**Background**

Small factories want parts carried between machines and benches, and loaded there, without a fixed robot at every station. We will offer a mobile robot for this: a laser-guided wheeled vehicle with a six-axis collaborative arm, camera and gripper. We are a machine builder with our own sheet metal and turning shop, and expect to sell 100 a year.

**Goals**

- Handle 5 kg at the tool flange, camera and gripper included, taking parts up to 40 mm wide from above.
- Reach benches 1,000 mm high, to 500 mm beyond the vehicle's side.
- Carry a 400 x 300 mm tray with 10 kg, level with the benches within 10 mm.
- Drive at 0.8 m/s, stand safely on an 8% ramp, and keep its drive over floor hollows 5 mm deep.
- Run 4 hours at a mean of 350 W, on 48 V.
- Work among people (ISO 3691-4): stop for a person ahead, and stop when any side touches something.
- Battery and electronics can be exchanged without taking the arm off.

**Constraints**

- At most 950 mm long and 700 mm wide over everything but the arm; at most 220 kg.
- Indoors, on dry floors.
- Tool face to ISO 9409-1-50-4-M6.
- Our arm controller goes on board: 390 x 370 x 265 mm, 398 mm wide over its feet, 15 kg.
- Existing charging docks: two spring fingers 8 mm wide, 62 and 78 mm above the floor, 15 A. The vehicle docks within 20 mm sideways.
- Works cost up to €35,000 a vehicle. All tooling together may cost €40,000, so large moulds are out. Two fitters build each vehicle.

# The design

**A tray and an arm on one deck**

The bench height fixes the top of the vehicle, so I start there. The arm must reach 500 mm past the side, and a 400 x 300 tray must lie where the arm doesn't sweep it off. The shoulder's cap swings round on a radius of about 210 mm. With the arm in the middle of an 800 mm deck, 190 mm would remain behind that circle, too little for the tray. I put the arm on the centre line, 207 mm ahead of the middle, and the tray behind it on a work plate of 370 x 450.

The body measures 800 x 570. It has a low base with wheels, battery and drives, and a cabinet on top for the arm controller. One tall welded body would save a joint, but the base and the cabinet's frame can be built side by side by two fitters.

The arm's foot stands 72 mm under the deck on a 20 mm aluminium plate, bolted to the cabinet's rails. The deck clears the foot and carries none of its load. At the brief's reach the arm leans on the plate with about 100 N m. Across the 527 mm between the rails the plate tilts by ML/12EI = 100,000 x 527 / (12 x 69,000 x 107,000) = 0.0006 rad, or 0.5 mm at a tool 0.8 m out. A 10 mm plate would give eight times that.

The frame is 40 x 40 aluminium profile, sawn and drilled. Its panels are 1.5 mm steel, laser cut, with the corners rolled to a radius of 70. Moulded skins would look softer, but their tools would eat the tooling budget. The rear opening is 400 mm wide between the jambs, which lets the controller through with 1 mm at each side.

**Keeping two wheels on the floor**

Two driven wheels in the middle let the vehicle turn on the spot. With four castors fixed to the same chassis, a driven wheel over a 5 mm hollow would hang in the air. So each gearmotor shares a rocker with the rear castor behind it. The pivot lies 120 mm from the wheel and 180 from the castor. A 5 mm hollow under the wheel turns the rocker by 5/300, or 1°, and the body by 3/420, or 0.4°, the other way. Between them that is 1.4°, and the stop pin allows 3.3°.

The wheels are 180 mm across. At 100 rpm they give π x 0.18 x 100/60 = 0.94 m/s. With 203 kg all up, starting at 1 m/s² on an 8% ramp takes about 400 N with rolling drag, or 18 N m a wheel; the gearmotor gives 34 lasting. The motor brakes hold 0.4 N m x 30 / 0.09 m = 133 N each, 267 together, against 159 N on the ramp. The driven wheels carry nearly half the weight, and at a friction of 0.5 on dry floors they grip with about 450 N, so the brakes don't skid them.

The battery lies behind the axle, against the weight of the arm. It holds 48 V x 40 Ah = 1,920 Wh. With 30 Ah, or 1,440 Wh, and a tenth kept in reserve, the vehicle would run only 3.7 hours. In iron phosphate cells 40 Ah would take a third more height, and the plugs in the lid might not fit under the cabinet. I therefore take lithium-ion cells with nickel, manganese and cobalt. 104 of them, 13 in series and 8 side by side, stand in one layer of 242 x 220 mm, 70 high, in a case of 270 x 230 x 160. They catch fire more easily than iron phosphate, so the case is steel and the protection watches every cell group.

**One scanner and a slot for it**

Two scanners at opposite corners would see all round. A safety scanner is one of the dearest bought parts, so the cost aim leaves me one, in the middle of the front. It looks out through a slot that is open from 160 to 198 mm above the floor and reaches back along both sides, for a view of about 240°. The slot cuts the base's frame in two. Each 5 mm side wall therefore becomes a C, whose 85 mm high beam carries the cabinet's front over the gap. One front post of the cabinet presses with up to 450 N, 181 mm ahead of the C's back. That is 81 N m on 5,200 mm³, with the cable hole taken off and the flange left out, or 16 MPa.

Behind, the vehicle is blind, so reversing and turning on the spot are held to 0.1 m/s. Safety edges run all round. The rear one stands out 22 mm, to lead the display and the hinges. Each side has a stop button. A button or an edge ramps the wheels down and drops two contactors in series; it also cuts the arm's drives.

**Six joints from two sizes**

Upper arm and forearm are 425 and 392 mm long. With the tool pointing down, the fingertips hang 278 mm under the first wrist axis. Over a bench the tool reaches 900 mm from the base axis, which is 589 beyond the stop buttons on the side.

At the brief's 500 mm, the tool's 49 N acts 0.8 m from the shoulder: 39 N m. I estimate 16 kg of arm at a mean of 0.37 m, another 58. Together that is 97 N m. The elbow needs about 45, and the first wrist joint 49 x 0.1 plus its own weight, about 7. Six fitted sizes would be lighter, but at 100 vehicles a year I want few castings and boards. Base, shoulder and elbow share a joint 118 mm across, and the three wrist joints one of 78.

| | Large | Small |
|---|---|---|
| Motor, through 101 to 1 at 65% | 1.9 N m gives 125 | 0.25 N m gives 16 |
| Reducer, mean load | 108 N m | 11 N m |
| Drive, peak | 150 N m | 28 N m |

The reducers are strain wave units with crossed roller bearings, which carry the next link directly. Each brake is a sprung pin that drops between four teeth on the motor shaft. A friction brake would need more length than the solenoid's 11 mm. The toothed star can slip, to spare the reducer in a sudden stop. At a friction of 0.3 that takes 275 N m of the 284 a large one bears, so the friction must be measured and the spring matched to it. The joint sinks by at most 90°/101 = 0.9° before a tooth catches.

Housings are investment cast in A356. There are 700 castings a year with the elbow, too few for die casting tools, and milling them from solid would turn most of the metal to chips. Seats are milled afterwards. The tubes between are turned 6061 with a 6 mm wall, which the radial M4 threads ask for; bending gives only about 6 MPa. Caps are injection moulded in two small aluminium tools. The cap with the camera's sockets comes from the small tool and is drilled.

**Leads that follow the arm**

Supply and bus run from board to board through the hollow shafts, 19 mm in the large joints and 10 in the small ones. In the small ones the bus lies on the axis and leaves 3.4 mm beside it, too little for the camera's 5 mm Ethernet cable. It goes outside in conduit, with three free loops at base, elbow and first wrist joint, and enters the arm at the second wrist joint. From there six fine wires pass the last two shafts, where an outside loop would wind up. Printed nylon holders aim the conduit into its loops; all four differ, so moulds make no sense.

**Building and serving it**

The chassis is welded, its pivot holes are reamed in line, and it is coated. Running gear and electronics follow, then sill, scanner and battery, then the covers, wired on the bench. The cabinet frame goes on, then arm plate and foot. Joints are built and tested singly and joined from the foot outward. The deck, the door and one side panel are on before the arm; the front panel and the other side close last.

For service the arm stays up. Holes of 11 mm through the cabinet's floor let a driver reach the screws below. Scanner, computer, safety controller and amplifiers slide out to the front, the battery to the rear, and the rail units lift out through a hatch.

**Against the brief**

The model that follows doesn't yet have the touch pads, the safety camera and the work plate's rim called for below; all three hold up its release.

- Payload 5 kg from above: to be tested. By estimate the shoulder bears 97 of 108 N m; if the pads widen the vehicle to 700 mm, it bears 49 x 0.85 + 58 x 0.85/0.8, or about 103. Stretched out level, the shoulder needs about 115, and a full load held sideways asks over 11 N m of the wrist. Both stay under the peaks, but they are not for long holding: the arm controller must limit their time.
- Part width: met, the jaws open to 50 mm.
- Reach: met, 589 mm, and still 550 if the pads make the vehicle 700 wide.
- Tray: met in height. The surface lies at 1,003 mm and sags by 100 x 527³ / (48 x 69,000 x 1,665) = 2.7 mm with 10 kg. Nothing keeps the tray from sliding yet: braking down the ramp from full speed asks a friction of 0.15 + 0.08 = 0.23, so the plate needs a rim.
- Speed: met, 0.94 m/s ahead; astern only 0.1.
- Ramp and hollows: met, 267 N against 159, and 1.4° of 3.3°. Against tipping stand 203 x 9.81 x 0.17 = 339 N m; the arm stretched sideways takes 115 and the ramp 159, even with all the mass at deck height.
- Run time: met. With a tenth kept in reserve, 48 x 40 x 0.9 / 350 gives 4.9 hours new, and still 4 at 81% of the battery's capacity.
- Safety: missed where something higher than the edges touches the cabinet, such as a table top; the rest is to be tested. From full speed the wheels need 0.3 m to stop, so the scanner must do the work ahead, not the 11 mm edge. The edges feel only what stands 20 to 50 mm above the floor. Pressure-sensitive pads must cover all four sides from there up to the deck and stop the vehicle as the edges do; their travel, and how they leave the scanner's slot, fan, door, display, lights, stop buttons and charging contacts free, has to be worked out. Ahead, where a touch comes 0.3 m too late, a 3D safety camera must also see table tops. The arm can strike someone behind, where the scanner is blind; its force must be limited, and measured to ISO/TS 15066 before release.
- Exchange of units: met. The battery's 230 mm pass between walls 320 apart, the rail units, at most 70 x 72, through a hatch of 90 x 260, and the arm controller through the rear, with a side panel off if 1 mm is too tight.
- Size: met, 833 x 622 mm over edges and stop buttons. The pads may add up to 117 mm to the length and 78 to the width.
- Mass: 190 kg by estimate; to be weighed. That leaves 30 for pads and safety camera; even at 220 the ramp asks only 183 N of the brakes.
- Tool face and controller: met, with four M6 on a 50 mm circle, and 398 mm in 400.
- Dock: open. The contacts lie at 62 and 78 mm, and their length of 90 takes the 2 x 20 + 8 = 48 needed, but the rear edge stands out 22 mm beyond them. The buyer must say whether the fingers reach past it; if not, the contacts must come further out. The docks' charging voltage isn't in the brief; before the battery is ordered, it must be checked against the 54.6 V at which 13 cells in series are full.
- Cost and tooling: not costed; both are still to be worked out, against €35,000 and €40,000. One scanner, two joint sizes, bent skins and the shared cap tool serve them; the 40 Ah battery, the pads and the safety camera add to the cost.

Two weak spots remain in the conduit. It limits the shoulder to 70° back and 90° forward, and these are set as joint limits in the arm controller, so that no program passes them. Near the ends of travel its loops bend tighter than such conduit likes, and will wear sooner there. That stays open: the loops must be lengthened, or the limits drawn in, until they keep the conduit's least radius.

design.py (build123d, millimetres) builds the pieces and their assembly, and ends with product, the parts list, where each made piece names the folder of its shop programs. Its other words: bodies: what moves as one, the first standing still; joins: how the copies of a body hold; joints: a tree, each at 0 in the pose drawn; stops: copies that meet at the end of a range; couples: gears, screws, belts and cables; rolls: how it runs on the floor; order: each copy with the way it comes from, and how far; show: about six seconds of the product at work; along: threaded on before the wire is fixed; carries: the load of its use; yearly: how many are made in a year; spec: the ratings, loads, sizes and flows of such a product; drives: what moves each axis; tools: tool points with their payload; harnesses: wires and cables with their ends, holds and runs, cut to length. Part 1 of 5:

FILE: design.py
"""Mobile manipulator: a laser-guided base, a cabinet and a six-axis collaborative arm with camera and gripper."""

import math
from collections import namedtuple
from contextlib import contextmanager
from functools import cache
from types import SimpleNamespace as Sizes

from build123d import *


# ---------------------------------------------------------------- outline; the scanner looks toward -x
LENGTH, WIDTH, CORNER = 800, 570, 70
SKIN = 1.5  # sheet of all covers and panels
HEM = 22  # their inward flanges
BASE_TOP, CABINET_FOOT, DECK_TOP = 287, 295, 1000
FENDER_LOW, FENDER_HIGH, FENDER_OUT, FENDER_WALL, FENDER_CHAMBER = 20, 50, 11, 3, 18
REAR_FENDER_OUT = 22  # it leads hinges and display by 11, and a stop from 0.1 m/s astern takes 10
EDGE_LEAD_Y, EDGE_LEAD_Z, EDGE_NIPPLE = 88, 39, 7  # the fenders are safety edges
FRONT_SEAM, REAR_SEAM, SEAM = -90, 215, 1
COVER_SCREW_X, COVER_SCREW_Z = (-75, 200), (65, 266)
SLOT_LOW, SLOT_FLOOR, SLOT_TOP = 142, 160, 198  # scanner slot: skirt's edge, sill, ceiling
SLOT_KNEE, SLOT_SLOPE = -175, 40  # where its ends start to rise, and how steeply
SILL_LOW, SILL_END, SILL_WALL, SILL_BEVEL, SILL_DRAFT = 132, -100, 2.5, 48, 3
LIGHT_LEG, LIGHT_HIGH, FRONT_LIGHT_Z, REAR_LIGHT_Z = 44, 12, 118, 97
LENS_FLANGE, LIGHT_AIR, LIGHT_STRIP, CARRIER_WALL = 2.5, 1.5, (10, 3), 2
STOP_X, STOP_Z, PANEL_HOLE = 273, 254, 22.3  # IEC 60947-5-1 hole
SWITCH_DEEP, STOP_DEEP = 36, 40
POCKET_Y, POCKET_Z, POCKET_WIDE, POCKET_HIGH, POCKET_DEEP = 168, 250, 54, 42, 16
DISPLAY_Z, DISPLAY_WIDE, DISPLAY_HIGH, DISPLAY_DEEP, DISPLAY_SCREW_Y = 180, 156, 80, 9, 70
STATUS_BAR, STATUS_WALL = (148, 8), 1.2
DISPLAY_BODY, STATUS_STRIP, STATUS_LEAD_Y, STATUS_NIPPLE = (126, 70, 10), (110, 2, 5), 66, 7
FLAP_Z, FLAP_WIDE, FLAP_HIGH, FLAP_SCREW_Y = 122, 260, 30, 120
CHARGE_Z, CHARGE_WIDE, CHARGE_HIGH, CHARGE_DEEP = 70, 104, 34, 12
CONTACT, CONTACT_Z, CONTACT_SCREW_Y = (90, 11, 4), 8, 30
CHARGE_STUD_Y, CHARGE_EAR, CONTACT_SLEEVE, FLANGE_NUT, RING_TERMINAL = 64, 6.5, 8, 4.5, 0.8

# ---------------------------------------------------------------- chassis and running gear
PLATE, FLOOR_LOW = 5, 25
FLOOR_TOP = FLOOR_LOW + PLATE
WALL_Y, WALL_FLANGE, WALL_FRONT, WALL_REAR, WALL_FOOT = 160, 42, -370, 320, 215
WALL_SCREW_X, WALL_SCREW_Y = (-330, -200, 60, 280), 188
GROMMET_X, GROMMET_Z, GROMMET_HOLE = -120, 240, 32
BULKHEAD_X, BULKHEAD_LOW, BULKHEAD_TOP = -95, 140, 207
SHELF = 4
SHELF_TOP = SLOT_TOP + SHELF
COVER_POST = 25
SEAM_TAB, SILL_LUG, SILL_SCREW_X = (47, 24), 24, -300
WHEEL_D, WHEEL_WIDE, RIM_D, TRACK, WHEEL_WEB = 180, 40, 150, 470, (-7, 3)
HUB_PILOT, HUB_CIRCLE, TYRE_PRESS = 56, 40, 0.2
GEAR_PILOT, GEAR_FLANGE, GEAR_CIRCLE, GEAR_FLANGE_T, MOTOR_SQUARE, MOTOR_LONG = 80, 106, 94, 8, 60, 167
CASTOR_X, CASTOR_Y, CASTOR_HIGH, CASTOR_D, CASTOR_TRAIL, CASTOR_HOLES, CASTOR_SEAT = 300, 200, 100, 75, 30, (61.5, 51.5), 8
ROCKER_T, ROCKER_Y, ROCKER_EYE = 15, 166.5, 54
# The tyres carry 48% of the weight ahead and 45% astern. In pitch the body stands on the front castors and the pivots:
# its nose would lift at 2.9 m/s2, until the stop pins meet the walls, and the drives are set to 1
PIVOT_X, PIVOT_Z, PIVOT_D, BUSH_D = 120, 75, 16, 18
BOSS_D, BOSS_SEAT, BOSS_LONG = 34, 28, 45
LUG_Y, LUG_T, LUG_TAB = ROCKER_Y + BOSS_LONG + 1.5, 10, 20
PIN_HEAD, PIN_HEAD_T, KEEPER_R = 39, 3, 14
LIMIT_ARM, LIMIT_PIN, LIMIT_HOLE = 70, 10, 18  # behind the pivot, a pin of the rocker swings in a hole of the wall
BATTERY, BATTERY_X, TRAY, BATTERY_PAD = (270, 230, 160), 192, 2, 2.5
CLAMP_Y, CLAMP_WIDE, CLAMP_T, CLAMP_FOOT, CLAMP_LIP = 68, 70, 3, 28, 18
RAIL_Z, RAIL_LONG, RAIL_SCREW_Y, RAIL_STOP_Y = 185, 290, 135, (-126, 115)  # EN 60715 TH35
SCANNER_X, SCANNER_BODY, SCANNER_HEAD, SCAN_Z = -335, (106, 106, 76), 70, 180
BRACKET_T, BRACKET_SCREW_Y, BRACKET_SCREW_Z, BRACKET_FOOT = 3, 30, 50, 20
TOP_PLATE = CABINET_FOOT - BASE_TOP
HATCH_X, HATCH = -55, (90, 260)  # cable way from base to cabinet; the rail's units lift out here
AMPLIFIER_PLATE, AMPLIFIER_PLATE_SCREWS, DRIVER_HOLE = (112, 280, 5), [(-210, 0), (-160, 0)], 11

# ---------------------------------------------------------------- cabinet
CABINET_FLOOR, DECK = 5, 3
CABINET_SCREWS = [(x, y) for x in (-320, -225, 225, 320) for y in (-235, 235)]
PROFILE, GROOVE, GROOVE_LIP, GROOVE_DEEP, PROFILE_CORE = 40, 8.1, 4.3, 12.2, 6.8  # slot 8 profile
POST_X, POST_Y = 273, WIDTH / 2 - SKIN - PROFILE / 2
POST_LOW, POST_TOP = CABINET_FOOT + CABINET_FLOOR, DECK_TOP - DECK
PANEL_LOW, PANEL_TOP, PANEL_SCREW_Z = CABINET_FOOT + 0.5, POST_TOP - 0.5, (316, 976)
DOOR_WIDE, DOOR_GAP, DOOR_LOW, DOOR_TOP, DOOR_HEM = 394, 3, 304, 994, 12
HINGE_Z, HINGE_D, HINGE_LONG = (337, 931), 10, 50
LATCH_Y, LATCH_Z, LATCH, LATCH_AXIS, LOCK_D, LOCK_PROUD = -115, 745, (28, 114, 6), 38, 16, 3
SPINDLE, TONGUE_T, TONGUE_Z = 8, 3, -DOOR_HEM - 1
FAN_Z, FAN, FAN_HOLES = 520, 120, 105
ANTENNA_Y, ANTENNA_Z = -140, 440
WORK_X, WORK_PLATE, WORK_HOLES = 155, (370, 450, 3), (330, 410)
FAIRLEAD_AT, FAIRLEAD_HEADING, FAIRLEAD_RISE, HOSE = (-318, -45), 90, 45, 16.6  # its throat, and the way the hose leaves it
FAIRLEAD_FLARE, FAIRLEAD_WALL, FAIRLEAD_TAIL, FAIRLEAD_HOLE, FAIRLEAD_RIM = 75, 2.5, 28, (16, 92, 36), 9  # hole: its middle, length, width
ARM_PLATE, ARM_PLATE_X, ARM_SCREW_X = 20, (-300, -90), (-230, -112)

# ---------------------------------------------------------------- arm
ARM_X, ARM_Z = -207, 928  # the foot's mounting face lies under the deck
SHOULDER_HIGH, SHOULDER_OUT, UPPER_ARM, ELBOW_BACK, FOREARM, WRIST_OUT, WRIST_LINK, FLANGE_OUT = 162.5, 138, 425, 131, 392, 126, 100, 100
BASE_ANGLE, SHOULDER_ANGLE, ELBOW_ANGLE = -24, -2, 120
FOOT_D, FOOT_T, FOOT_CIRCLE, FOOT_PIN = 150, 12, 132, 8
UPPER_TUBE, FORE_TUBE, TUBE_WALL = 80, 72, 6
TOOL_D, TOOL_RECESS, TOOL_CIRCLE, TOOL_PIN = 63, 31.5, 50, 6  # ISO 9409-1-50-4-M6
TOOL_NOSE, TOOL_FLOOR, TOOL_SOCKET_Z, TOOL_BOARD_D, TOOL_BOARD_POSTS = 6.5, 16, 25, 54, 21
TOOL_BOARD_TURN = -15  # its posts stand clear of the pin hole
SOCKET_PITCH, SOCKET_TAIL, SOCKET_NOSE, SOCKET_NUT = 1, 7, 9, (10, 2.5)  # IEC 61076-2-104, M8 x 1
CAP_SOCKET_R, CAP_SOCKET_ANGLES, CAP_SOCKET_HOLE = 23, (232, 270), 8.2  # data and light go in at the cap of wrist 2
FLANGE_SOCKET_Z, FLANGE_SOCKET_ANGLES = 32, (180, 210)  # and come out at the back of the tool flange

# Joints. z is the axis, with the cap above and the output below
JOINT_WALL, JOINT_GAP, CAP_WALL, CAP_ROOF, CAP_FLOOR, CAP_DRAFT = 3.5, 2, 3.2, 2.4, 2.8, 0.8
CAP_SEAM, GASKET, GASKET_WIDE, GASKET_INSET = 0.5, 1.5, 2, 0.45  # heights of the cap's lip and rebate over the housing's rim
FIT, PRESS, BEARING_PRESS = 0.04, 0.03, 0.01  # play of pilots and bonded seats; interference of pressed seats
BOARD, BOARD_POST, BOARD_STUD, POST_ANGLES = 1.6, 15, 8, (60, 180, 300)
SHIELD_HUB, BEARING_Z, STAR_Z, DISC_Z = 2.5, 0.5, 4.5, 9.5  # heights over the end shield
WAVE_SPRING, STAR_T, STAR_TEETH, CLUTCH_WASHER, DISC_T, MAGNET_T = 1.4, 1.5, 4, 0.5, 2.2, 4
SHAFT_SEAL, TUBE_FOOT = 4, 2
SLIDING_RING, RING_FOAM = 1, 1.5
BRIDGE_POST, BRIDGE_T, CAMERA_EYE, CAMERA_EYE_X = 10, 2, 2.4, 3
SOLENOID, SOLENOID_ANGLE, SOLENOID_HOLES = (13, 12, 11), 120, 17
BRAKE_PIN, PIN_PLAY, PIN_STROKE, PIN_CLEAR, GUIDE_BLEND = 5, 0.03, 2.5, 0.5, 8
SHIELD_PLAY, LEAD_ANGLE, LEAD_HOLE = 0.07, -28, 7
RADIAL_ANGLES = [22.5 + 45 * k for k in range(8)]

LARGE_PORT = Sizes(name="Large", collar=114, bore=104, play=0.1, deep=11, screw=4, long=12)
TUBE_PORT = Sizes(name="Tube", collar=88, bore=79, play=0.06, deep=14, screw=4, long=10)
ELBOW_PORT = Sizes(name="Elbow", collar=80, bore=71, play=0.06, deep=16, screw=4, long=10)
SMALL_PORT = Sizes(name="Small", collar=75, bore=68, play=0.06, deep=8.5, screw=3, long=8)

LARGE = Sizes(
    name="Large", d=118, end=-62, port=LARGE_PORT, floor=-19, sleeve=9, shield=13,
    rim=[(-59, 5), (-34, 11), (0, 32), (36, 54), (59, 61)], top=66, slope=3, crown=8, cap_post=25,
    gear_d=110, gear_low=-50, seat=-29, gear_pilot=90, gear_back=-25, gear_circle=102, gear_screws=12, gear_screw=30, gear_tap=11.5,
    ring_d=85, ring_circle=77, ring_screw=16, wave_d=62, wave_bore=32, wave_z=(-58, -47),
    stator_d=85, air_d=63, rotor_bore=51, stack=(-18.5, -0.5), winding=5.5, stack_rim=2.2,
    bearing=(30, 42, 7), shaft_bore=23, tube=(22, 19), star_d=46, disc_d=42, post_r=48, board_d=106, flat=43,
    seal=(35, 45), tube_press=0.06, guide=10, tooth=15, clutch_d=38, circlip=(28.6, 1.5, 3.5), bundle=4.3,  # DIN 471: groove, thickness, width
    sockets={"port": (29, 3), "shaft": (-30, 0), "motor": (32, -24), "brake": (36, 24)},
)
SMALL = Sizes(
    name="Small", d=78, end=-48, port=SMALL_PORT, floor=-15, sleeve=1, shield=4,
    rim=[(-39, 1), (-22, 6), (0, 19), (24, 35), (39, 42)], top=50, slope=0, crown=6, cap_post=20,
    gear_d=70, gear_low=-37, seat=-23, gear_pilot=54, gear_back=-20, gear_circle=64, gear_screws=8, gear_screw=20, gear_tap=7.5,
    ring_d=50, ring_circle=44, ring_screw=12, wave_d=34, wave_bore=19, wave_z=(-44, -37),
    stator_d=50, air_d=35, rotor_bore=26, stack=(-14.5, -6.5), winding=4, stack_rim=1.6,
    bearing=(17, 26, 5), shaft_bore=12.6, tube=(12, 10), star_d=30, disc_d=30, post_r=29, board_d=67, flat=26,
    seal=(20, 28), tube_press=0.04, guide=5, tooth=22, clutch_d=22, circlip=(16.2, 1, 2.3), bundle=3.2,
    sockets={"port": (19, 2), "shaft": (-19, 3), "motor": (20.5, -16), "brake": (21, 15)},
)
BASE_NECK, TUBE_NECK, WRIST_NECK, ELBOW_NECK = 74, 94, 50, 80  # from a housing's axis to the face of its port
ELBOW_MOUTH, ELBOW_DOME, ELBOW_WALL = ELBOW_BACK + LARGE.end - JOINT_GAP, 41, 7
FOOT_HIGH = SHOULDER_HIGH + LARGE.end - JOINT_GAP
SPACER_LONG = WRIST_OUT - WRIST_NECK + SMALL.end - JOINT_GAP
TOOL_LONG = FLANGE_OUT + SMALL.end - JOINT_GAP

# ---------------------------------------------------------------- conduit and tooling
CONDUIT, HOLDER_LONG, SADDLE_LONG, SADDLE_T, SADDLE_ARC, STRAP_WIDE, STRAP_T = 24.4, 52, 40, 6, 50, 12, 0.7
HOLDER_D, HOLDER_WAIST, HOLDER_COLLAR, HOLDER_MOUTH = 51, 38, 10, 7
STEM_FOOT, STEM_NECK, STEM_CORNER, STEM_SUNK, STEM_WALL = (36, 36), (24, 28), 8, 14, 5
# The saddle's place along and round the tube; the head's place off the axis and along it; the angles that aim the head into its loop
Holder = namedtuple("Holder", "tube at turn reach lean swivel nod")
HOLDERS = {
    "Upper arm conduit holder": Holder(UPPER_TUBE, 116, 197, 100, 0, 0, 0),
    "Upper arm loop holder": Holder(UPPER_TUBE, 296, 187, 125, 0, -28, -6),
    "Forearm loop holder": Holder(FORE_TUBE, 131, 194, 135, 25, 26, -14),
    "Forearm conduit holder": Holder(FORE_TUBE, 316, 178, 110, 28, -36, 8),
}
WEAR_RING, WEAR_RING_AT, WEAR_RING_ALONG = (46, 18), (-54, -22, 493), (3, -2, 2)  # its place, from the shoulder
WRAP_END, WRAP_END_ALONG = (-127, -50, -105), (-8, 5, -4)  # from the middle of wrist 2
TOOL_PLATE = (100, 160, 10)  # x forward, y along the wrist 1 axis, z up from the flange
TOOL_BRACKET_X, TOOL_BRACKET_T, TOOL_BRACKET_Y, TOOL_BRACKET_LOW = 18, 4, (-72, 52), -124
TOOL_BRACKET_SCREWS = [(40, -50), (40, 35)]
TOOL_GROMMET, TOOL_GROMMET_HOLE = (-25, -64), 12
GRIPPER, GRIPPER_Y, GRIPPER_LOW = (36, 90, 112), 7, -128
GRIPPER_SCREWS = [(GRIPPER_Y + y, z) for y in (-30, 30) for z in (-50, -105)]
JAW, JAW_OPEN, JAW_STROKE, PINION_D = (20, 14, 18), 24, 25, 10
FINGER_T, FINGER_LONG, FINGER_SCREW_Z, HOOK_LONG = 8, 50, (-5.5, -14), 62
FINGER_PAD = 1
CAMERA_Y, CAMERA_Z, RING_LIGHT, LENS_D, LENS_LONG = -51, -87, (86, 26, 88), 64, 36
CAMERA_FRONT, CAMERA_LONG, CAMERA_CROWN = RING_LIGHT[1] / 2 + LENS_LONG, 46, 7
CAMERA_X, CAMERA_TAIL, CAMERA_TAPER = -3, -38, 26  # the barrel's middle and the sockets' face, off the lens's axis; the flanks' angle
CAMERA_SECTIONS = [(0, 62), (12, 70), (30, 69), (CAMERA_LONG, 60)]  # behind the lens, diameter
CAMERA_SEAMS, CAMERA_WINDOW = (12, 34), (18, 26)
CAMERA_LID_SCREWS = [(x, s * 8) for x in (-23, 13) for s in (-1, 1)]
CAMERA_SOCKETS = [(CAMERA_TAIL - 4, y, CAMERA_FRONT + 23) for y in (-9, 9)]  # IEC 61076-2-101, M12
CAMERA_SCREWS = [(CAMERA_Y, CAMERA_Z + z) for z in (-20, 20)]

# ---------------------------------------------------------------- bought electrical units
# size, place of the underside's middle, and sockets: name -> (face, across, height or depth on that face, plug)
RAIL_X = BULKHEAD_X + PLATE + 37
UNITS = {
    "Amplifier": Sizes(size=(80, 130, 45), at=(-185, 0, FLOOR_TOP + AMPLIFIER_PLATE[2]), ears="x", sockets={
        "motor": ("+x", 0, 34, "pluggable 5.08 5"), "encoder": ("+x", 0, 14, "Micro-Fit 2x3"),
        "power": ("+x", 30, 34, "pluggable 5.08 2"), "bus": ("+x", -30, 34, "Micro-Fit 2x2"),
        "logic": ("+x", 52, 34, "Micro-Fit 2x4"), "release": ("+x", -52, 34, "Mini-Fit 2x2")}),
    "Computer": Sizes(size=(90, 100, 48), at=(-215, -102, SHELF_TOP), ears="x", sockets={
        "scanner": ("-x", -20, 30, "RJ45"), "radio": ("+x", 14, 36, "RJ45"), "arm": ("+x", 38, 36, "RJ45"), "display": ("+x", -22, 36, "USB-A"),
        "power": ("+y", 25, 20, "pluggable 3.81 2"), "bus": ("+y", -10, 20, "Micro-Fit 2x2")}),
    "Safety controller": Sizes(size=(90, 100, 48), at=(-215, 102, SHELF_TOP), ears="x", sockets={
        "scanner": ("-x", 20, 30, "Micro-Fit 2x3"), "stops": ("+x", -33, 36, "Micro-Fit 2x8"), "left": ("+x", -6, 36, "Micro-Fit 2x5"),
        "right": ("+x", 26, 36, "Micro-Fit 2x9"), "drives": ("+x", 24, 16, "Nano-Fit 2x8"),
        "power": ("-y", 25, 20, "pluggable 3.81 4"), "bus": ("-y", -10, 20, "Micro-Fit 2x1")}),
    "Fuse block": Sizes(size=(70, 72, 80), at=(RAIL_X, 0, RAIL_Z - 40), ears="rail", sockets={
        "battery": ("+z", 0, 22, "ferrule 2"), "arm": ("+z", 0, -8, "ferrule 2"),
        "drives": ("-z", 22, -20, "ferrule 2"), "return": ("-z", 0, -2, "ferrule 2"), "converter": ("-z", -22, -20, "ferrule 2")}),
    "Contactor": Sizes(size=(70, 36, 80), at=(RAIL_X, 56, RAIL_Z - 40), ears="rail", sockets={
        "upper": ("+z", 0, 22, "ferrule 2"), "lower": ("-z", 0, -20, "ferrule 2"), "coil": ("+z", 0, -22, "ferrule 2"), "mirror": ("+z", 0, 0, "ferrule 2")}),
    "Converter": Sizes(size=(70, 54, 80), at=(RAIL_X, -96, RAIL_Z - 40), ears="rail", sockets={
        "in": ("-z", -8, -20, "ferrule 2"), "out": ("-z", 8, 0, "ferrule 2")}),
    "Branch fuse block": Sizes(size=(70, 30, 80), at=(RAIL_X, -53, RAIL_Z - 40), ears="rail", sockets={
        "in": ("-z", 0, 0, "ferrule 2"), "out": ("+z", -3, -5, "Micro-Fit 2x6")}),
    "Arm controller": Sizes(size=(390, 370, 265), at=(185, 0, POST_LOW), ears="y", sockets={
        "power": ("-x", 0, 70, "pluggable 5.08 2"), "stops": ("-x", 68, 70, "Micro-Fit 2x4"), "network": ("-x", -64, 110, "RJ45"),
        "arm": ("-x", 0, 220, "Mini-Fit 2x2"), "camera": ("-x", -40, 220, "RJ45"), "light": ("-x", -75, 220, "pluggable 3.81 2")}),
    "Radio": Sizes(size=(80, 110, 32), at=(-215, -120, POST_LOW), ears="y", sockets={
        "network": ("+x", 32, 22, "RJ45"), "power": ("+y", 20, 20, "pluggable 3.81 2"), "antenna": ("+z", -20, -35, "SMA")}),
}
TERMINAL_PITCH, SOCKET_PROUD = 12, 2
MOTOR_LEADS = {"motor": (80, 8), "encoder": (60, -14)}  # off the middle of the vehicle, over the axle
BATTERY_SOCKET_X, BATTERY_PORTS, BATTERY_CHARGE_Z = -105, {"power": (0, 40), "key": (-60, 14), "bus": (55, 14)}, 100  # in its lid: y, width
SCANNER_SOCKET = (-30, 30)
TIE_MOUNT, TIE_X, SKIRT_TIE_X, SKIRT_TIE_Z = (20, 20, 6), (-60, 20, 100), (-255, -150), 117
EAR, EAR_T = 14, 2

# ---------------------------------------------------------------- threads
PITCH = {2: 0.4, 3: 0.5, 4: 0.7, 5: 0.8, 6: 1, 8: 1.25, 10: 1.5}
CORE = {2: 1.6, 3: 2.5, 4: 3.3, 5: 4.2, 6: 5, 8: 6.8, 10: 8.5}
CLEAR = {2: 2.4, 3: 3.4, 4: 4.5, 5: 5.5, 6: 6.6, 8: 9, 10: 11}
CAP_HEAD = {2: (3.8, 1.5), 3: (5.5, 2.5), 4: (7, 3), 5: (8.5, 4), 6: (10, 5), 8: (13, 6)}  # ISO 4762: head, key
BUTTON_HEAD = {3: (5.7, 2), 4: (7.6, 2.5), 5: (9.5, 3), 6: (10.5, 4), 8: (14, 5)}  # ISO 7380
SUNK_HEAD, CLINCH_HOLE, WELD_NUT_HOLE = 2.24, 5.4, 10.5  # ISO 10642, times the thread; holes of an M4 clinch nut and of DIN 929 M8

UP, DOWN = (0, 0, 1), (0, 0, -1)
ON, UNDER = (Align.CENTER, Align.CENTER, Align.MIN), (Align.CENTER, Align.CENTER, Align.MAX)
SIDES = (-1, 1)


# ================================================================ sketches and holes that many pieces share
Drilling = namedtuple("Drilling", "at along d depth kind blind sink recess fine", defaults=("plain", False, 0, None, None))


def tapped(at, along, d, depth, blind=False):
    return Drilling(at, along, d, depth, "tap", blind)


def sunk(at, along, d, depth):
    return Drilling(at, along, CLEAR[d], depth, sink=SUNK_HEAD * d)


def drilled_depth(hole):
    """Depth of the drill's full diameter: taps and reamers need room under them."""
    return hole.depth + hole.blind * (3 * PITCH[hole.d] if hole.kind == "tap" else hole.kind == "ream")


def drill(holes):
    """Cuts these holes from the piece that is being built."""
    cutters = []
    for hole in holes:
        r, deep = hole.d / 2, drilled_depth(hole)
        mouth = [(r, 0.5)]
        if hole.sink:
            mouth = [(hole.sink / 2, 0.5), (hole.sink / 2, 0), (r, r - hole.sink / 2)]
        if hole.recess:
            mouth = [(hole.recess[0] / 2, 0.5), (hole.recess[0] / 2, -hole.recess[1]), (r, -hole.recess[1])]
        floor = [(r, -deep - 0.5), (0, -deep - 0.5)]
        if hole.blind:
            core = CORE[hole.d] / 2 if hole.kind == "tap" else r
            floor = [(r, -hole.depth), (core, -hole.depth)] * (core < r) + [(core, -deep), (0, -deep - 0.6 * core)]
        section = Face(Wire.make_polygon([(x, 0, z) for x, z in [(0, 0.5), *mouth, *floor]]))
        cutters.append(Plane(hole.at, z_dir=-Vector(hole.along)) * Solid.revolve(section, 360, Axis.Z))
    add(cutters, mode=Mode.SUBTRACT)


def polar(r, angle, *z):
    return (r * math.cos(math.radians(angle)), r * math.sin(math.radians(angle)), *z)


def circle_of(d, count, start=0):
    return [polar(d / 2, start + 360 * k / count) for k in range(count)]


def corners(wide, deep, x=0, y=0):
    return [(x + i * wide / 2, y + k * deep / 2) for i in SIDES for k in SIDES]


def outline(points, plane=Plane.XY, radius=0):
    with BuildSketch(plane) as sketch:
        area = sum(a[0] * b[1] - a[1] * b[0] for a, b in zip(points, points[1:] + points[:1]))
        Polygon(*(points if area > 0 else points[::-1]), align=None)
        if radius:
            fillet(sketch.vertices(), radius)
    return sketch.sketch


def plan(inset, z):
    """The vehicle's outline."""
    with BuildSketch(Plane.XY.offset(z)) as sketch:
        RectangleRounded(LENGTH - 2 * inset, WIDTH - 2 * inset, CORNER - inset)
    return sketch.sketch


def stepped(start, outside, inside, edge=0.4):
    """Half section (r, z) of a turned piece. outside and inside list (diameter, up to z); every outer corner gets a lead-in."""
    def stairs(steps):
        return [(d / 2, z) for (d, high), low in zip(steps, [start] + [s[1] for s in steps]) for z in (low, high)]

    sharp, section = [Vector(p) for p in stairs(outside) + stairs(inside)[::-1]], []
    for before, here, after in zip(sharp[-1:] + sharp, sharp, sharp[1:] + sharp[:1]):
        a, b = before - here, after - here
        size = min(edge, round(0.45 * min(a.length, b.length), 1))
        section += [here + a.normalized() * size, here + b.normalized() * size] if here.X and size and a.cross(b).Z < 0 else [here]
    return [(p.X, p.Y) for p in section]


def bent(points, t, plane):
    """Section of a bent sheet along its middle line. A corner is (x, y), or (x, y, inner radius) if that isn't t."""
    spots, banks = [Vector(p[:2]) for p in points], []
    ways = [(b - a).normalized() for a, b in zip(spots, spots[1:])]
    left = [Vector(-w.Y, w.X) for w in ways]
    for shift in (t / 2, -t / 2):
        last, edges = spots[0] + left[0] * shift, []
        for k in range(1, len(spots) - 1):
            turn = math.atan2(ways[k - 1].cross(ways[k]).Z, ways[k - 1].dot(ways[k]))
            r = math.copysign((points[k][2] if len(points[k]) > 2 else t) + t / 2, turn)
            centre = spots[k] - ways[k - 1] * r * math.tan(turn / 2) + left[k - 1] * r
            arc = [centre + n.normalized() * (shift - r) for n in (left[k - 1], left[k - 1] + left[k], left[k])]
            edges += [Edge.make_line(last, arc[0]), Edge.make_three_point_arc(*arc)]
            last = arc[2]
        banks += [*edges, Edge.make_line(last, spots[-1] + left[-1] * shift)]
    ends = [Edge.make_line(spots[k] + left[k] * t / 2, spots[k] - left[k] * t / 2) for k in (0, -1)]
    face = Face(Wire(banks + ends))
    return plane * (face if face.normal_at().Z > 0 else -face)


def ring(outer, inner, low, high, mode=Mode.ADD):
    revolve(outline([(inner / 2, low), (outer / 2, low), (outer / 2, high), (inner / 2, high)], Plane.XZ), Axis.Z, mode=mode)


def block(x, y, z, mode=Mode.ADD):
    """A box between these limits."""
    with Locations((sum(x) / 2, sum(y) / 2, sum(z) / 2)):
        Box(*(abs(b - a) for a, b in (x, y, z)), mode=mode)


def pierce(spots, d, plane=Plane.XY, reach=30):
    """Plain holes through what lies near that plane."""
    with BuildSketch(plane) as sketch:
        with Locations(*spots):
            Circle(d / 2)
    extrude(sketch.sketch, reach, both=True, mode=Mode.SUBTRACT)


def window(spots, wide, high, radius, plane=Plane.XY, reach=30):
    with BuildSketch(plane) as sketch:
        with Locations(*spots):
            RectangleRounded(wide, high, radius)
    extrude(sketch.sketch, reach, both=True, mode=Mode.SUBTRACT)


# ================================================================ arm: castings and caps
def over_rim(j, lift=0):
    """Side view of all that lies above the seam between housing and cap."""
    seam = [(x, z + lift) for x, z in j.rim]
    (x0, z0), (x1, z1) = seam[0], seam[-1]
    with BuildSketch(Plane.XZ) as sketch:
        with BuildLine():
            Spline((x0 - 4, z0 - 0.3), *seam[1:-1], (x1 + 4, z1 + 0.5))
            Polyline((x1 + 4, z1 + 0.5), (j.d, z1 + 0.5), (j.d, 2 * j.top), (-j.d, 2 * j.top), (-j.d, z0 - 0.3), (x0 - 4, z0 - 0.3))
        make_face()
    return sketch.sketch


def neck(port, long, root):
    """Half section of a side port, which flares to the diameter root at the joint's axis."""
    r, flare = port.collar / 2, long - port.deep - 1
    with BuildSketch() as sketch:
        with BuildLine():
            if root > port.collar:
                Polyline((0, root / 2), (0, 0), (long, 0), (long, r), (flare, r))
                Spline((flare, r), (0, root / 2), tangents=[(-1, 0), (-1, 0)])
            else:
                Polyline((0, r), (0, 0), (long, 0), (long, r), close=True)
        make_face()
    return sketch.sketch


def port_seat(port, long):
    """The bored seat for the neighbour's spigot."""
    r = port.bore / 2
    return outline([(long - port.deep, 0), (long, 0), (long, r + 0.5), (long - 0.5, r), (long - port.deep, r)])


def radial(port, face, tap=False, wall=0):
    """The eight screws of a port, in its collar or, tapped, in the spigot. face: the port's mouth, z pointing out of it."""
    holes = []
    for angle in RADIAL_ANGLES:
        at = face.from_local_coords(polar((port.bore if tap else port.collar) / 2, angle, -port.deep / 2))
        along = face.from_local_coords(polar(-1, angle, 0)) - face.origin
        grip = port.long - (port.collar - port.bore) / 2 + 1.5
        holes.append(tapped(tuple(at), tuple(along), port.screw, wall or grip, not wall) if tap else sunk(tuple(at), tuple(along), port.screw, (port.collar - port.bore) / 2))
    return holes


def shield_pilot(j):
    return j.stator_d - 2 * j.stack_rim + 2


def housing_holes(j):
    """Threads for the reducer, from below, and for the standoffs, from above."""
    return ([tapped((x, y, j.seat), UP, j.port.screw, j.gear_tap, True) for x, y in circle_of(j.gear_circle, j.gear_screws, 180 / j.gear_screws)],
            [tapped(polar(j.post_r, a, j.sleeve), DOWN, 3, 6, True) for a in POST_ANGLES])


def housing_bores(j):
    """(diameter, up to z) from the output end: room for the reducer, its pilot, the stator's seat, the end shield's pilot."""
    return [(j.gear_d + 1, j.seat), (j.gear_pilot, j.gear_back + 0.5), (j.stator_d + FIT, j.stack[1]), (shield_pilot(j), j.sleeve)]


def blend(part, radius):
    """The crease where neck and barrel meet."""
    crease = [e for e in part.edges() if e.geom_type not in (GeomType.LINE, GeomType.CIRCLE) and min(e.bounding_box().size) > 0.01]
    fillet(crease, radius)


@cache
def housing_skin(name, long, stock=0):
    j, port, root = HOUSINGS[name, long]
    with BuildPart() as skin:
        with Locations(Pos(0, 0, j.end) * Rot(0, 0, 180)):
            Cylinder(j.d / 2, j.top + 10 - j.end, align=ON)
        revolve(neck(port, long, root), Axis.X)
        blend(skin, 2.5 if root == port.collar else 10)
        extrude(over_rim(j), j.d, both=True, mode=Mode.SUBTRACT)
        if j.sleeve > j.rim[0][1]:
            Cylinder(j.d / 2 - JOINT_WALL, j.sleeve + stock, align=ON)  # at the back the stator's sleeve stands above the rim
    return skin.part


def cap_room(j, stock=0):
    """The cored room under the cap, round the stator's sleeve and its three bosses."""
    inner = j.d / 2 - JOINT_WALL
    with BuildPart() as room:
        with Locations((0, 0, j.floor)):
            Cylinder(inner, 2 * j.d, align=ON)
        with BuildSketch(Plane.XY.offset(j.floor)):
            Circle(j.stator_d / 2 + JOINT_WALL)
            with PolarLocations(inner, len(POST_ANGLES), POST_ANGLES[0]):
                Rectangle(2 * inner - j.stator_d, 7)
        extrude(amount=j.sleeve + stock - j.floor, mode=Mode.SUBTRACT)
    return room.part


def port_room(j, port, long):
    """The cored cable way from the port to the room under the cap."""
    with BuildPart() as room:
        with Locations(Plane.YZ):
            Cylinder(port.bore / 2 - 2, long, align=ON)
        Cylinder(j.d / 2 - JOINT_WALL, 2 * j.d, mode=Mode.SUBTRACT)
        with Locations((0, 0, j.floor)):
            Cylinder(j.d / 2, j.d, align=UNDER, mode=Mode.SUBTRACT)
    return room.part


HOUSINGS = {("Large", BASE_NECK): (LARGE, LARGE_PORT, LARGE_PORT.collar), ("Large", TUBE_NECK): (LARGE, TUBE_PORT, 108), ("Small", WRIST_NECK): (SMALL, SMALL_PORT, SMALL_PORT.collar)}


def joint_housing(j, long):
    port = HOUSINGS[j.name, long][1]
    with BuildPart() as housing:
        add(housing_skin(j.name, long))
        add(cap_room(j), mode=Mode.SUBTRACT)
        add(port_room(j, port, long), mode=Mode.SUBTRACT)
        seats, low = [(0, j.end)], j.end
        for d, high in housing_bores(j):
            seats += [(d / 2 + 0.3, low), (d / 2, low + 0.3), (d / 2, high)]
            low = high
        revolve(outline(seats + [(0, low)], Plane.XZ), Axis.Z, mode=Mode.SUBTRACT)
        revolve(port_seat(port, long), Axis.X, mode=Mode.SUBTRACT)
        drill([*housing_holes(j)[0], *housing_holes(j)[1], *radial(port, Plane.YZ.offset(long))])
    return housing.part


def make_base_housing():
    return joint_housing(LARGE, BASE_NECK)


def make_arm_housing():
    return joint_housing(LARGE, TUBE_NECK)


def make_wrist_housing():
    return joint_housing(SMALL, WRIST_NECK)


def elbow_dome(inset, mouth):
    """Half section of the elbow: a collar that runs out into a dome."""
    r, shoulder = LARGE_PORT.collar / 2 - inset, ELBOW_MOUTH - LARGE_PORT.deep - 1
    thin = min(inset, JOINT_WALL + 0.5)
    with BuildSketch(Plane.XZ.rotated((0, 0, 180))) as sketch:
        with BuildLine():
            Polyline((0, thin - ELBOW_DOME), (0, mouth), (r, mouth), (r, shoulder))
            Spline((r, shoulder), (45 - thin, 0), (0, thin - ELBOW_DOME), tangents=[(0, -1), (-1, 0)])
        make_face()
    return sketch.sketch


@cache
def elbow_skin():
    with BuildPart() as skin:
        revolve(elbow_dome(0, ELBOW_MOUTH), Axis.Z)
        revolve(neck(ELBOW_PORT, ELBOW_NECK, ELBOW_PORT.collar), Axis.X)
        blend(skin, 8)
    return skin.part


def elbow_holes():
    return radial(ELBOW_PORT, Plane.YZ.offset(ELBOW_NECK)) + radial(LARGE_PORT, Plane.XY.offset(ELBOW_MOUTH))


def make_elbow():
    with BuildPart() as elbow:
        add(elbow_skin())
        revolve(elbow_dome(ELBOW_WALL, ELBOW_MOUTH), Axis.Z, mode=Mode.SUBTRACT)
        with Locations(Plane.YZ):
            Cylinder(ELBOW_PORT.bore / 2 - 2, ELBOW_NECK, align=ON, mode=Mode.SUBTRACT)
        revolve(port_seat(ELBOW_PORT, ELBOW_NECK), Axis.X, mode=Mode.SUBTRACT)
        revolve(Plane.ZX * port_seat(LARGE_PORT, ELBOW_MOUTH), Axis.Z, mode=Mode.SUBTRACT)
        drill(elbow_holes())
    return elbow.part


def cap_seat(j):
    return j.shield + BOARD_POST + BOARD + j.cap_post


def cap_body(j, wall=0, roof=0):
    r, high = j.d / 2 + 1 - wall, j.top + 10
    with BuildPart() as body:
        Cone(r, r - high * math.tan(math.radians(CAP_DRAFT)), high, align=ON)
        split(bisect_by=Plane((0, 0, j.top - roof), z_dir=(-math.tan(math.radians(j.slope)), 0, 1)), keep=Keep.BOTTOM)
        fillet(body.faces().sort_by(Axis.Z)[-1].edges(), j.crown - wall)
    return body.part


def cap_hollow(j):
    """With the rebate in which the gasket lies, behind the rim's lip."""
    with BuildPart() as room:
        Cylinder(j.d / 2 - GASKET_INSET, j.top, align=ON)
        extrude(over_rim(j, GASKET), j.d, both=True, mode=Mode.SUBTRACT)
        add(cap_body(j, CAP_WALL, CAP_ROOF))
        with Locations(*[polar(j.post_r, a, cap_seat(j)) for a in POST_ANGLES]):
            Cone(4.4, 4.8, 20, align=ON, mode=Mode.SUBTRACT)
    return room.part


def make_cap(j):
    with BuildPart() as cap:
        add(cap_body(j))
        add(cap_hollow(j), mode=Mode.SUBTRACT)
        extrude(over_rim(j, CAP_SEAM), j.d, both=True, mode=Mode.INTERSECT)
        with Locations(*[polar(j.post_r, a, cap_seat(j) + CAP_FLOOR) for a in POST_ANGLES]):
            Cone(3, 3.4, 20, align=ON, mode=Mode.SUBTRACT)
            Cylinder(CLEAR[3] / 2, CAP_FLOOR, align=UNDER, mode=Mode.SUBTRACT)
    return cap.part


def cap_socket_holes():
    return [Drilling(polar(CAP_SOCKET_R, angle, SMALL.top), DOWN, CAP_SOCKET_HOLE, CAP_ROOF) for angle in CAP_SOCKET_ANGLES]


def make_socket_cap():
    with BuildPart() as cap:
        add(make_cap(SMALL))
        drill(cap_socket_holes())
    return cap.part


def make_cap_gasket(j):
    # A strip stuck into the cap's rebate, scarfed at the back and squeezed by 25 to 40%; drawn as a closed ring
    with BuildPart() as gasket:
        ring(j.d - 2 * GASKET_INSET, j.d - 2 * (GASKET_INSET + GASKET_WIDE), 0, j.top)
        extrude(over_rim(j), j.d, both=True, mode=Mode.INTERSECT)
        extrude(over_rim(j, GASKET), j.d, both=True, mode=Mode.SUBTRACT)
    return gasket.part


# ================================================================ arm: turned pieces
def turned(section, holes=()):
    with BuildPart() as piece:
        revolve(outline(section, Plane.XZ), Axis.Z)
        if holes:
            drill(holes)
    return piece.part


def spigot_end(j):
    return j.end - JOINT_GAP - j.port.deep


def spring_floor(j):
    return j.end - j.bearing[2] - WAVE_SPRING


def output_flange_section(j):
    """The front bearing's outer ring floats in it on a wave spring; the cable tube is pressed in from below."""
    seats = [(j.tube[0] + 1, spring_floor(j)), (j.bearing[1] + FIT / 2, j.end), (j.ring_d + FIT, j.end + 2)]
    return stepped(spigot_end(j), [(j.port.bore - j.port.play, j.end + 2)], seats)


def output_flange_holes(j):
    d = j.port.screw
    through = [Drilling((x, y, spigot_end(j)), UP, CLEAR[d], j.end - spigot_end(j), recess=(2 * d, d + 0.5)) for x, y in circle_of(j.ring_circle, 8)]
    return through + radial(j.port, Plane.XY.offset(j.end - JOINT_GAP), tap=True)


def make_output_flange(j):
    return turned(output_flange_section(j), output_flange_holes(j))


def shaft_top(j):
    return j.shield + DISC_Z + DISC_T


def rotor_shaft_steps(j):
    """Seats of the front bearing, wave generator, shaft seal, magnet rotor, rear bearing (over a grease collar), brake clutch and code disc."""
    bore, outer, wide = j.bearing
    return [(bore + BEARING_PRESS, j.end), (j.wave_bore + PRESS, j.wave_z[1]), (j.seal[0], j.stack[0] - 4), (j.rotor_bore + 3, j.stack[0] - 2), (j.rotor_bore - FIT, j.stack[1] + 2),
            (outer - 2, j.shield - wide), (bore + 2.5, j.shield + BEARING_Z - wide), (bore + BEARING_PRESS, j.shield + BEARING_Z),
            (bore - FIT, j.shield + DISC_Z), (bore - 2 - FIT, shaft_top(j))]


def clutch_top(j):
    return j.shield + STAR_Z + STAR_T + CLUTCH_WASHER


def clutch_groove(j):
    return j.circlip[0], clutch_top(j) - 0.1, clutch_top(j) + j.circlip[1]


def rotor_shaft_section(j):
    return stepped(j.end - j.bearing[2], rotor_shaft_steps(j), [(j.shaft_bore, shaft_top(j))], 0.3)


def make_rotor_shaft(j):
    with BuildPart() as shaft:
        revolve(outline(rotor_shaft_section(j), Plane.XZ), Axis.Z)
        ring(j.bearing[0] + 1, *clutch_groove(j), Mode.SUBTRACT)
    return shaft.part


def hub_radius(j):
    return j.bearing[1] / 2 + 2.5


def guide_ends(j):
    """The brake pin's guide is a boss of the end shield. It reaches from just outside the hub to the solenoid."""
    nose = hub_radius(j) + 0.5
    return nose, nose + j.guide


def end_shield_section(j):
    """It holds the rotor's fixed bearing, bonded in against a shoulder that takes the wave generator's thrust. The guide is milled from the collar on top."""
    (_, outer, wide), (nose, face), top = j.bearing, guide_ends(j), j.shield + SOLENOID[2]
    return stepped(j.shield - wide, [(shield_pilot(j) - SHIELD_PLAY, j.sleeve), (j.d - 2 * JOINT_WALL - 3, j.shield), (2 * face + 4, top)],
                   [(outer + FIT, j.shield + BEARING_Z), (outer - 3, j.shield + SHIELD_HUB), (2 * nose, top)])


def solenoid_place(j):
    return Rot(0, 0, SOLENOID_ANGLE) * Pos(guide_ends(j)[1] + SOLENOID[0] / 2, 0, j.shield)


def lead_spot(j, z):
    return polar((j.stator_d + j.air_d) / 4 - 1.2, LEAD_ANGLE, z)


def end_shield_holes(j):
    deep = j.bearing[2]
    return [*[Drilling(polar(j.post_r, a, j.shield), DOWN, CLEAR[3], deep) for a in POST_ANGLES], Drilling(lead_spot(j, j.shield), DOWN, LEAD_HOLE, deep),
            *[tapped(tuple((solenoid_place(j) * Pos(0, s * SOLENOID_HOLES / 2)).position), DOWN, 2, deep) for s in SIDES],
            Drilling(polar(guide_ends(j)[1], SOLENOID_ANGLE, j.shield + SOLENOID[2] / 2), polar(-1, SOLENOID_ANGLE, 0), BRAKE_PIN, j.guide, "ream", sink=BRAKE_PIN + 0.6)]


def make_end_shield(j):
    hub, face = hub_radius(j), guide_ends(j)[1]
    with BuildPart() as shield:
        revolve(outline(end_shield_section(j), Plane.XZ), Axis.Z)
        with BuildSketch(Plane((0, 0, j.shield), polar(1, SOLENOID_ANGLE, 0), UP)) as cleared:
            Circle(j.d / 2)
            Circle(hub, mode=Mode.SUBTRACT)
            Rectangle(face, SOLENOID[1], align=(Align.MIN, Align.CENTER), mode=Mode.SUBTRACT)
            fillet(cleared.vertices().filter_by(lambda v: 0 < v.X < hub), GUIDE_BLEND)
        extrude(amount=SOLENOID[2], mode=Mode.SUBTRACT)
        with BuildSketch(Plane((0, 0, j.shield + SHIELD_HUB), polar(1, SOLENOID_ANGLE, 0), UP)):
            Circle(j.d / 2)
            Rectangle(2 * j.d, SOLENOID[1], mode=Mode.SUBTRACT)
        extrude(amount=SOLENOID[2], mode=Mode.SUBTRACT)
        split(bisect_by=Plane.YZ.offset(j.flat), keep=Keep.BOTTOM)  # the wires pass here
        drill(end_shield_holes(j))
    return shield.part


def cable_tube_top(j):
    return j.shield + BOARD_POST + BOARD + MAGNET_T


def cable_tube_section(j):
    """Its foot squares it on the output flange. It stands free in the rotor shaft, with 0.5 of air all round (0.3 in the wrists)."""
    (d, bore), top = j.tube, cable_tube_top(j)
    return stepped(spigot_end(j) - TUBE_FOOT, [(d + 7, spigot_end(j)), (d + 1 + j.tube_press, spring_floor(j)), (d, top)], [(bore, top)], 0.3)


def make_cable_tube(j):
    return turned(cable_tube_section(j))


def make_brake_star(j):
    """It lies loose on the rotor shaft between two sprung washers, and slips once the pin has caught a tooth.
    At a friction of 0.15 to 0.3 a large joint slips at 140 to 275 N m and a small one at 26 to 51; their reducers bear 284 and 54.
    Each flank lies along the side of the pin, and cannot push it back. At full speed the large star strikes with 1,500 N, which the guide takes."""
    lean, root, tip = math.radians(j.tooth), j.bearing[0] / 2, j.star_d / 2
    flank = [(x, x * math.tan(lean) - BRAKE_PIN / 2 / math.cos(lean)) for x in (root, tip + 1)]
    with BuildPart() as star:
        with BuildSketch() as shape:
            Circle(j.clutch_d / 2 + 0.5)
            with PolarLocations(0, STAR_TEETH):
                Polygon(*[(x, -y) for x, y in flank], *flank[::-1], align=None)
            fillet(shape.vertices().filter_by(lambda v: math.hypot(v.X, v.Y) < tip), 1.2)
            Circle(tip, mode=Mode.INTERSECT)
            Circle(root, mode=Mode.SUBTRACT)
        extrude(amount=STAR_T)
    return star.part


def bridge_z(j):
    return j.shield + BOARD_POST + BOARD + BRIDGE_POST


def make_wire_bridge(j):
    """The bus snaps sideways into its eye, which grips it on the axis: it hangs clear of the cable tube's rim, and its weight and twist stay off the plug."""
    posts, knee = [polar(j.post_r, a) for a in POST_ANGLES[::2]], (j.bundle / 2 + 3, 0)
    with BuildPart() as bridge:
        with BuildSketch():
            for post in posts:
                SlotCenterPoint((Vector(knee) + Vector(post)) / 2, post, 5)
            with Locations(*posts):
                Circle(3.5)
            Circle(j.bundle / 2 + 3)
            Circle(j.bundle / 2, mode=Mode.SUBTRACT)
            Polygon((0, 0), (-2 * j.bundle, j.bundle), (-2 * j.bundle, -j.bundle), align=None, mode=Mode.SUBTRACT)
            if j is SMALL:  # the camera's wires go in first, to an eye behind that of the bus
                with Locations((CAMERA_EYE_X, 0)):
                    Circle(CAMERA_EYE / 2, mode=Mode.SUBTRACT)
                    Rectangle(CAMERA_EYE_X, CAMERA_EYE / 2, align=(Align.MAX, Align.CENTER), mode=Mode.SUBTRACT)
        extrude(amount=BRIDGE_T)
        pierce(posts, CLEAR[3])
    return bridge.part


def board_bore(j):
    """The board lifts off over the output's magnet ring."""
    return j.tube[0] + 7


def make_driver_board(j):
    with BuildPart() as board:
        ring(j.board_d, board_bore(j), 0, BOARD)
        split(bisect_by=Plane.YZ.offset(j.flat), keep=Keep.BOTTOM)
        pierce([polar(j.post_r, a) for a in POST_ANGLES], 3.2)
    return board.part


def make_tool_board():
    with BuildPart() as board:
        Cylinder(TOOL_BOARD_D / 2, BOARD, align=ON)
        pierce(circle_of(2 * TOOL_BOARD_POSTS, 2), 3.2)
    return board.part


def make_sliding_ring(port):
    """It closes the joint's gap: the housing's end face slides on it."""
    return make_ring(port.collar + 1, port.bore + 0.4, SLIDING_RING)


def make_ring_foam(port):
    """Closed-cell foam, drawn free. The neighbour's collar squeezes it by a third, and it presses the sliding ring on the housing."""
    return make_ring(port.collar, port.bore, RING_FOAM)


def foot_section():
    port = LARGE_PORT
    return stepped(0, [(FOOT_D, FOOT_T), (port.collar, FOOT_HIGH)], [(port.bore - 4, FOOT_HIGH - port.deep), (port.bore, FOOT_HIGH)], 0.5)


def foot_holes():
    return [*[Drilling((x, y, 0), UP, 8.5, FOOT_T) for x, y in circle_of(FOOT_CIRCLE, 4, 45)],
            *[Drilling((x, y, 0), UP, FOOT_PIN + play, FOOT_T) for (x, y), play in zip(circle_of(FOOT_CIRCLE, 2, 90), (0.1, 0.4))],
            *radial(LARGE_PORT, Plane.XY.offset(FOOT_HIGH))]


def make_foot():
    return turned(foot_section(), foot_holes())


UPPER_LINK = Sizes(d=UPPER_TUBE, ports=(TUBE_PORT, TUBE_PORT), long=UPPER_ARM - 2 * TUBE_NECK)
FORE_LINK = Sizes(d=FORE_TUBE, ports=(ELBOW_PORT, SMALL_PORT), long=FOREARM - ELBOW_NECK - WRIST_NECK)


def tube_section(link):
    """Both spigots seat on the floors of their ports; z = 0 is the mouth of the first."""
    root, tip = link.ports
    end = link.long + tip.deep
    return stepped(-root.deep, [(root.bore - root.play, 0.5), (link.d, link.long - 0.5), (tip.bore - tip.play, end)], [(link.d - 2 * TUBE_WALL, end)], 0.5)


def tube_holes(link):
    return [hole for port, z in zip(link.ports, (0, link.long + link.ports[1].deep)) for hole in radial(port, Plane.XY.offset(z), tap=True, wall=TUBE_WALL)]


def make_arm_tube(link):
    return turned(tube_section(link), tube_holes(link))


def spacer_section():
    port = SMALL_PORT
    return stepped(-port.deep, [(port.bore - port.play, 0.5), (port.collar, SPACER_LONG)], [(port.bore - 10, SPACER_LONG - port.deep), (port.bore, SPACER_LONG)])


def spacer_holes():
    return radial(SMALL_PORT, Plane.XY, tap=True, wall=5) + radial(SMALL_PORT, Plane.XY.offset(SPACER_LONG))


def make_wrist_spacer():
    return turned(spacer_section(), spacer_holes())


def tool_flange_section():
    port = SMALL_PORT
    return stepped(0, [(TOOL_D, TOOL_NOSE), (port.collar, TOOL_LONG)], [(TOOL_RECESS, 6), (0, TOOL_FLOOR), (port.bore - 4, TOOL_LONG - port.deep), (port.bore, TOOL_LONG)], 0.5)

def tool_flange_holes():
    sockets = [(90, TOOL_SOCKET_Z), *[(angle, FLANGE_SOCKET_Z) for angle in FLANGE_SOCKET_ANGLES]]
    return [*[tapped((x, y, 0), UP, 6, 9, True) for x, y in circle_of(TOOL_CIRCLE, 4, 45)], Drilling((-TOOL_CIRCLE / 2, 0, 0), UP, TOOL_PIN, 7, "ream", True),
            *[tapped((x, y, TOOL_FLOOR), DOWN, 3, 7.5, True) for x, y in circle_of(2 * TOOL_BOARD_POSTS, 2, TOOL_BOARD_TURN)],
            *[Drilling(polar(SMALL_PORT.collar / 2, angle, z), polar(-1, angle, 0), 8, 6, "tap", fine=SOCKET_PITCH) for angle, z in sockets],
            *radial(SMALL_PORT, Plane.XY.offset(TOOL_LONG))]


def make_tool_flange():
    return turned(tool_flange_section(), tool_flange_holes())


# ================================================================ arm: bought parts of the joints
def make_flexspline(j):
    """Hat-shaped flexspline between the outer ring of the crossed roller bearing and the input cover, which has the pilot and the seal's seat."""
    r, inner, seal, floor = j.wave_d / 2 + 0.2, j.ring_d / 2 + 0.3, j.seal[1] / 2, j.gear_back - SHAFT_SEAL
    cover = [(seal + 0.3, j.gear_back), (seal, j.gear_back - 0.6), (seal, floor), (seal - 1.5, floor), (seal - 1.5, floor - 1), (seal + 2, floor - 1), (seal + 2, j.seat + 1), (r, j.seat + 1)]
    with BuildPart() as hat:
        revolve(outline([(r, j.wave_z[0]), (r + 0.8, j.wave_z[0]), (r + 0.8, j.seat), (inner, j.seat), (inner, j.gear_low), (j.gear_d / 2, j.gear_low), (j.gear_d / 2, j.seat),
                         ((j.gear_pilot - FIT) / 2, j.seat), ((j.gear_pilot - FIT) / 2, j.gear_back - 0.5), (j.gear_pilot / 2 - 0.5, j.gear_back), *cover], Plane.XZ), Axis.Z)
        pierce(circle_of(j.gear_circle, j.gear_screws, 180 / j.gear_screws), CLEAR[j.port.screw], Plane.XY.offset(j.seat))
    return hat.part


def make_shaft_seal(j):
    """Its open side looks down, at the reducer's grease."""
    lip, rim = j.seal[0] / 2, j.seal[1] / 2
    return turned([(lip, 0.6), (lip + 0.8, 0.6), (lip + 1.8, SHAFT_SEAL - 1), (rim - 1, SHAFT_SEAL - 1), (rim - 1, 0), (rim, 0), (rim, SHAFT_SEAL), (lip + 1, SHAFT_SEAL), (lip, 1.2)])


def make_clutch_spring(j):
    """It stands on the rear bearing's inner ring."""
    bore, outer, _ = j.bearing
    return make_ring(bore + 0.32 * (outer - bore), bore + 0.3, STAR_Z - CLUTCH_WASHER - BEARING_Z)  # drawn as the room that its waves fill


def make_circlip(j):
    groove, t, wide = j.circlip
    with BuildPart() as clip:
        with BuildSketch():
            with Locations((-wide / 5, 0)):
                Circle(groove / 2 + 0.8 * wide)
            with Locations((groove / 2 + 1.5, 0)):
                RectangleRounded(5, 10, 1.5)
                Rectangle(8, 2.5, mode=Mode.SUBTRACT)
                with Locations((0.3, -3), (0.3, 3)):
                    Circle(0.9, mode=Mode.SUBTRACT)
            Circle(groove / 2, mode=Mode.SUBTRACT)
        extrude(amount=t)
    return clip.part


def make_circular_spline(j):
    """Circular spline on the inner ring of the crossed roller bearing: the joint's output."""
    with BuildPart() as spline:
        revolve(outline(stepped(j.end, [(j.ring_d, j.seat - 0.3)], [(j.wave_d + 2.6, j.seat - 0.3)]), Plane.XZ), Axis.Z)
        pierce(circle_of(j.ring_circle, 8), j.port.screw, Plane.XY.offset(j.end), 2.5 * j.port.screw)
    return spline.part


def make_wave_generator(j):
    low, high = j.wave_z
    with BuildPart() as cam:
        ring(j.wave_d, j.wave_bore, low, high)
        for z in (low, high - 1):
            ring(j.wave_d - 3, j.wave_d - 9, z, z + 1, Mode.SUBTRACT)  # between the rings of its thin bearing
    return cam.part


def make_stator(j):
    low, high = j.stack
    with BuildPart() as stator:
        ring(j.stator_d - 2 * j.stack_rim, j.air_d + 2.6, low - j.winding, high + j.winding)
        chamfer(stator.edges().filter_by(GeomType.CIRCLE), 1.2)
        with PolarLocations(j.stator_d / 2, 18):
            Box(j.stator_d / 2, 1, j.d, mode=Mode.SUBTRACT)  # between the coils
        ring(j.stator_d, j.air_d, low, high)
    return stator.part


def make_rotor(j):
    with BuildPart() as rotor:
        ring(j.air_d - 1.2, j.rotor_bore, j.stack[0] - 2, j.stack[1] + 2)
        with PolarLocations(j.air_d / 2, 16):
            Box(5, 0.5, j.d, mode=Mode.SUBTRACT)  # between the magnets
    return rotor.part


def make_ring(outer, inner, high):
    with BuildPart() as piece:
        ring(outer, inner, 0, high)
    return piece.part


def raceway(j, gap):
    """The inner ring's outside, with the groove that the balls run in."""
    bore, outer, wide = j.bearing
    r = (bore + 0.32 * (outer - bore)) / 2 + gap
    return [(r, 0), (r, wide / 2 - 1.2), (r - 0.6, wide / 2 - 0.8), (r - 0.6, wide / 2 + 0.8), (r, wide / 2 + 1.2), (r, wide)]


def make_inner_ring(j):
    bore, _, wide = j.bearing
    return turned([(bore / 2, 0), *raceway(j, 0), (bore / 2, wide)])


def make_outer_ring(j):
    """With its balls, cage and seals."""
    _, outer, wide = j.bearing
    return turned([(outer / 2, 0), *raceway(j, 0.1), (outer / 2, wide)])
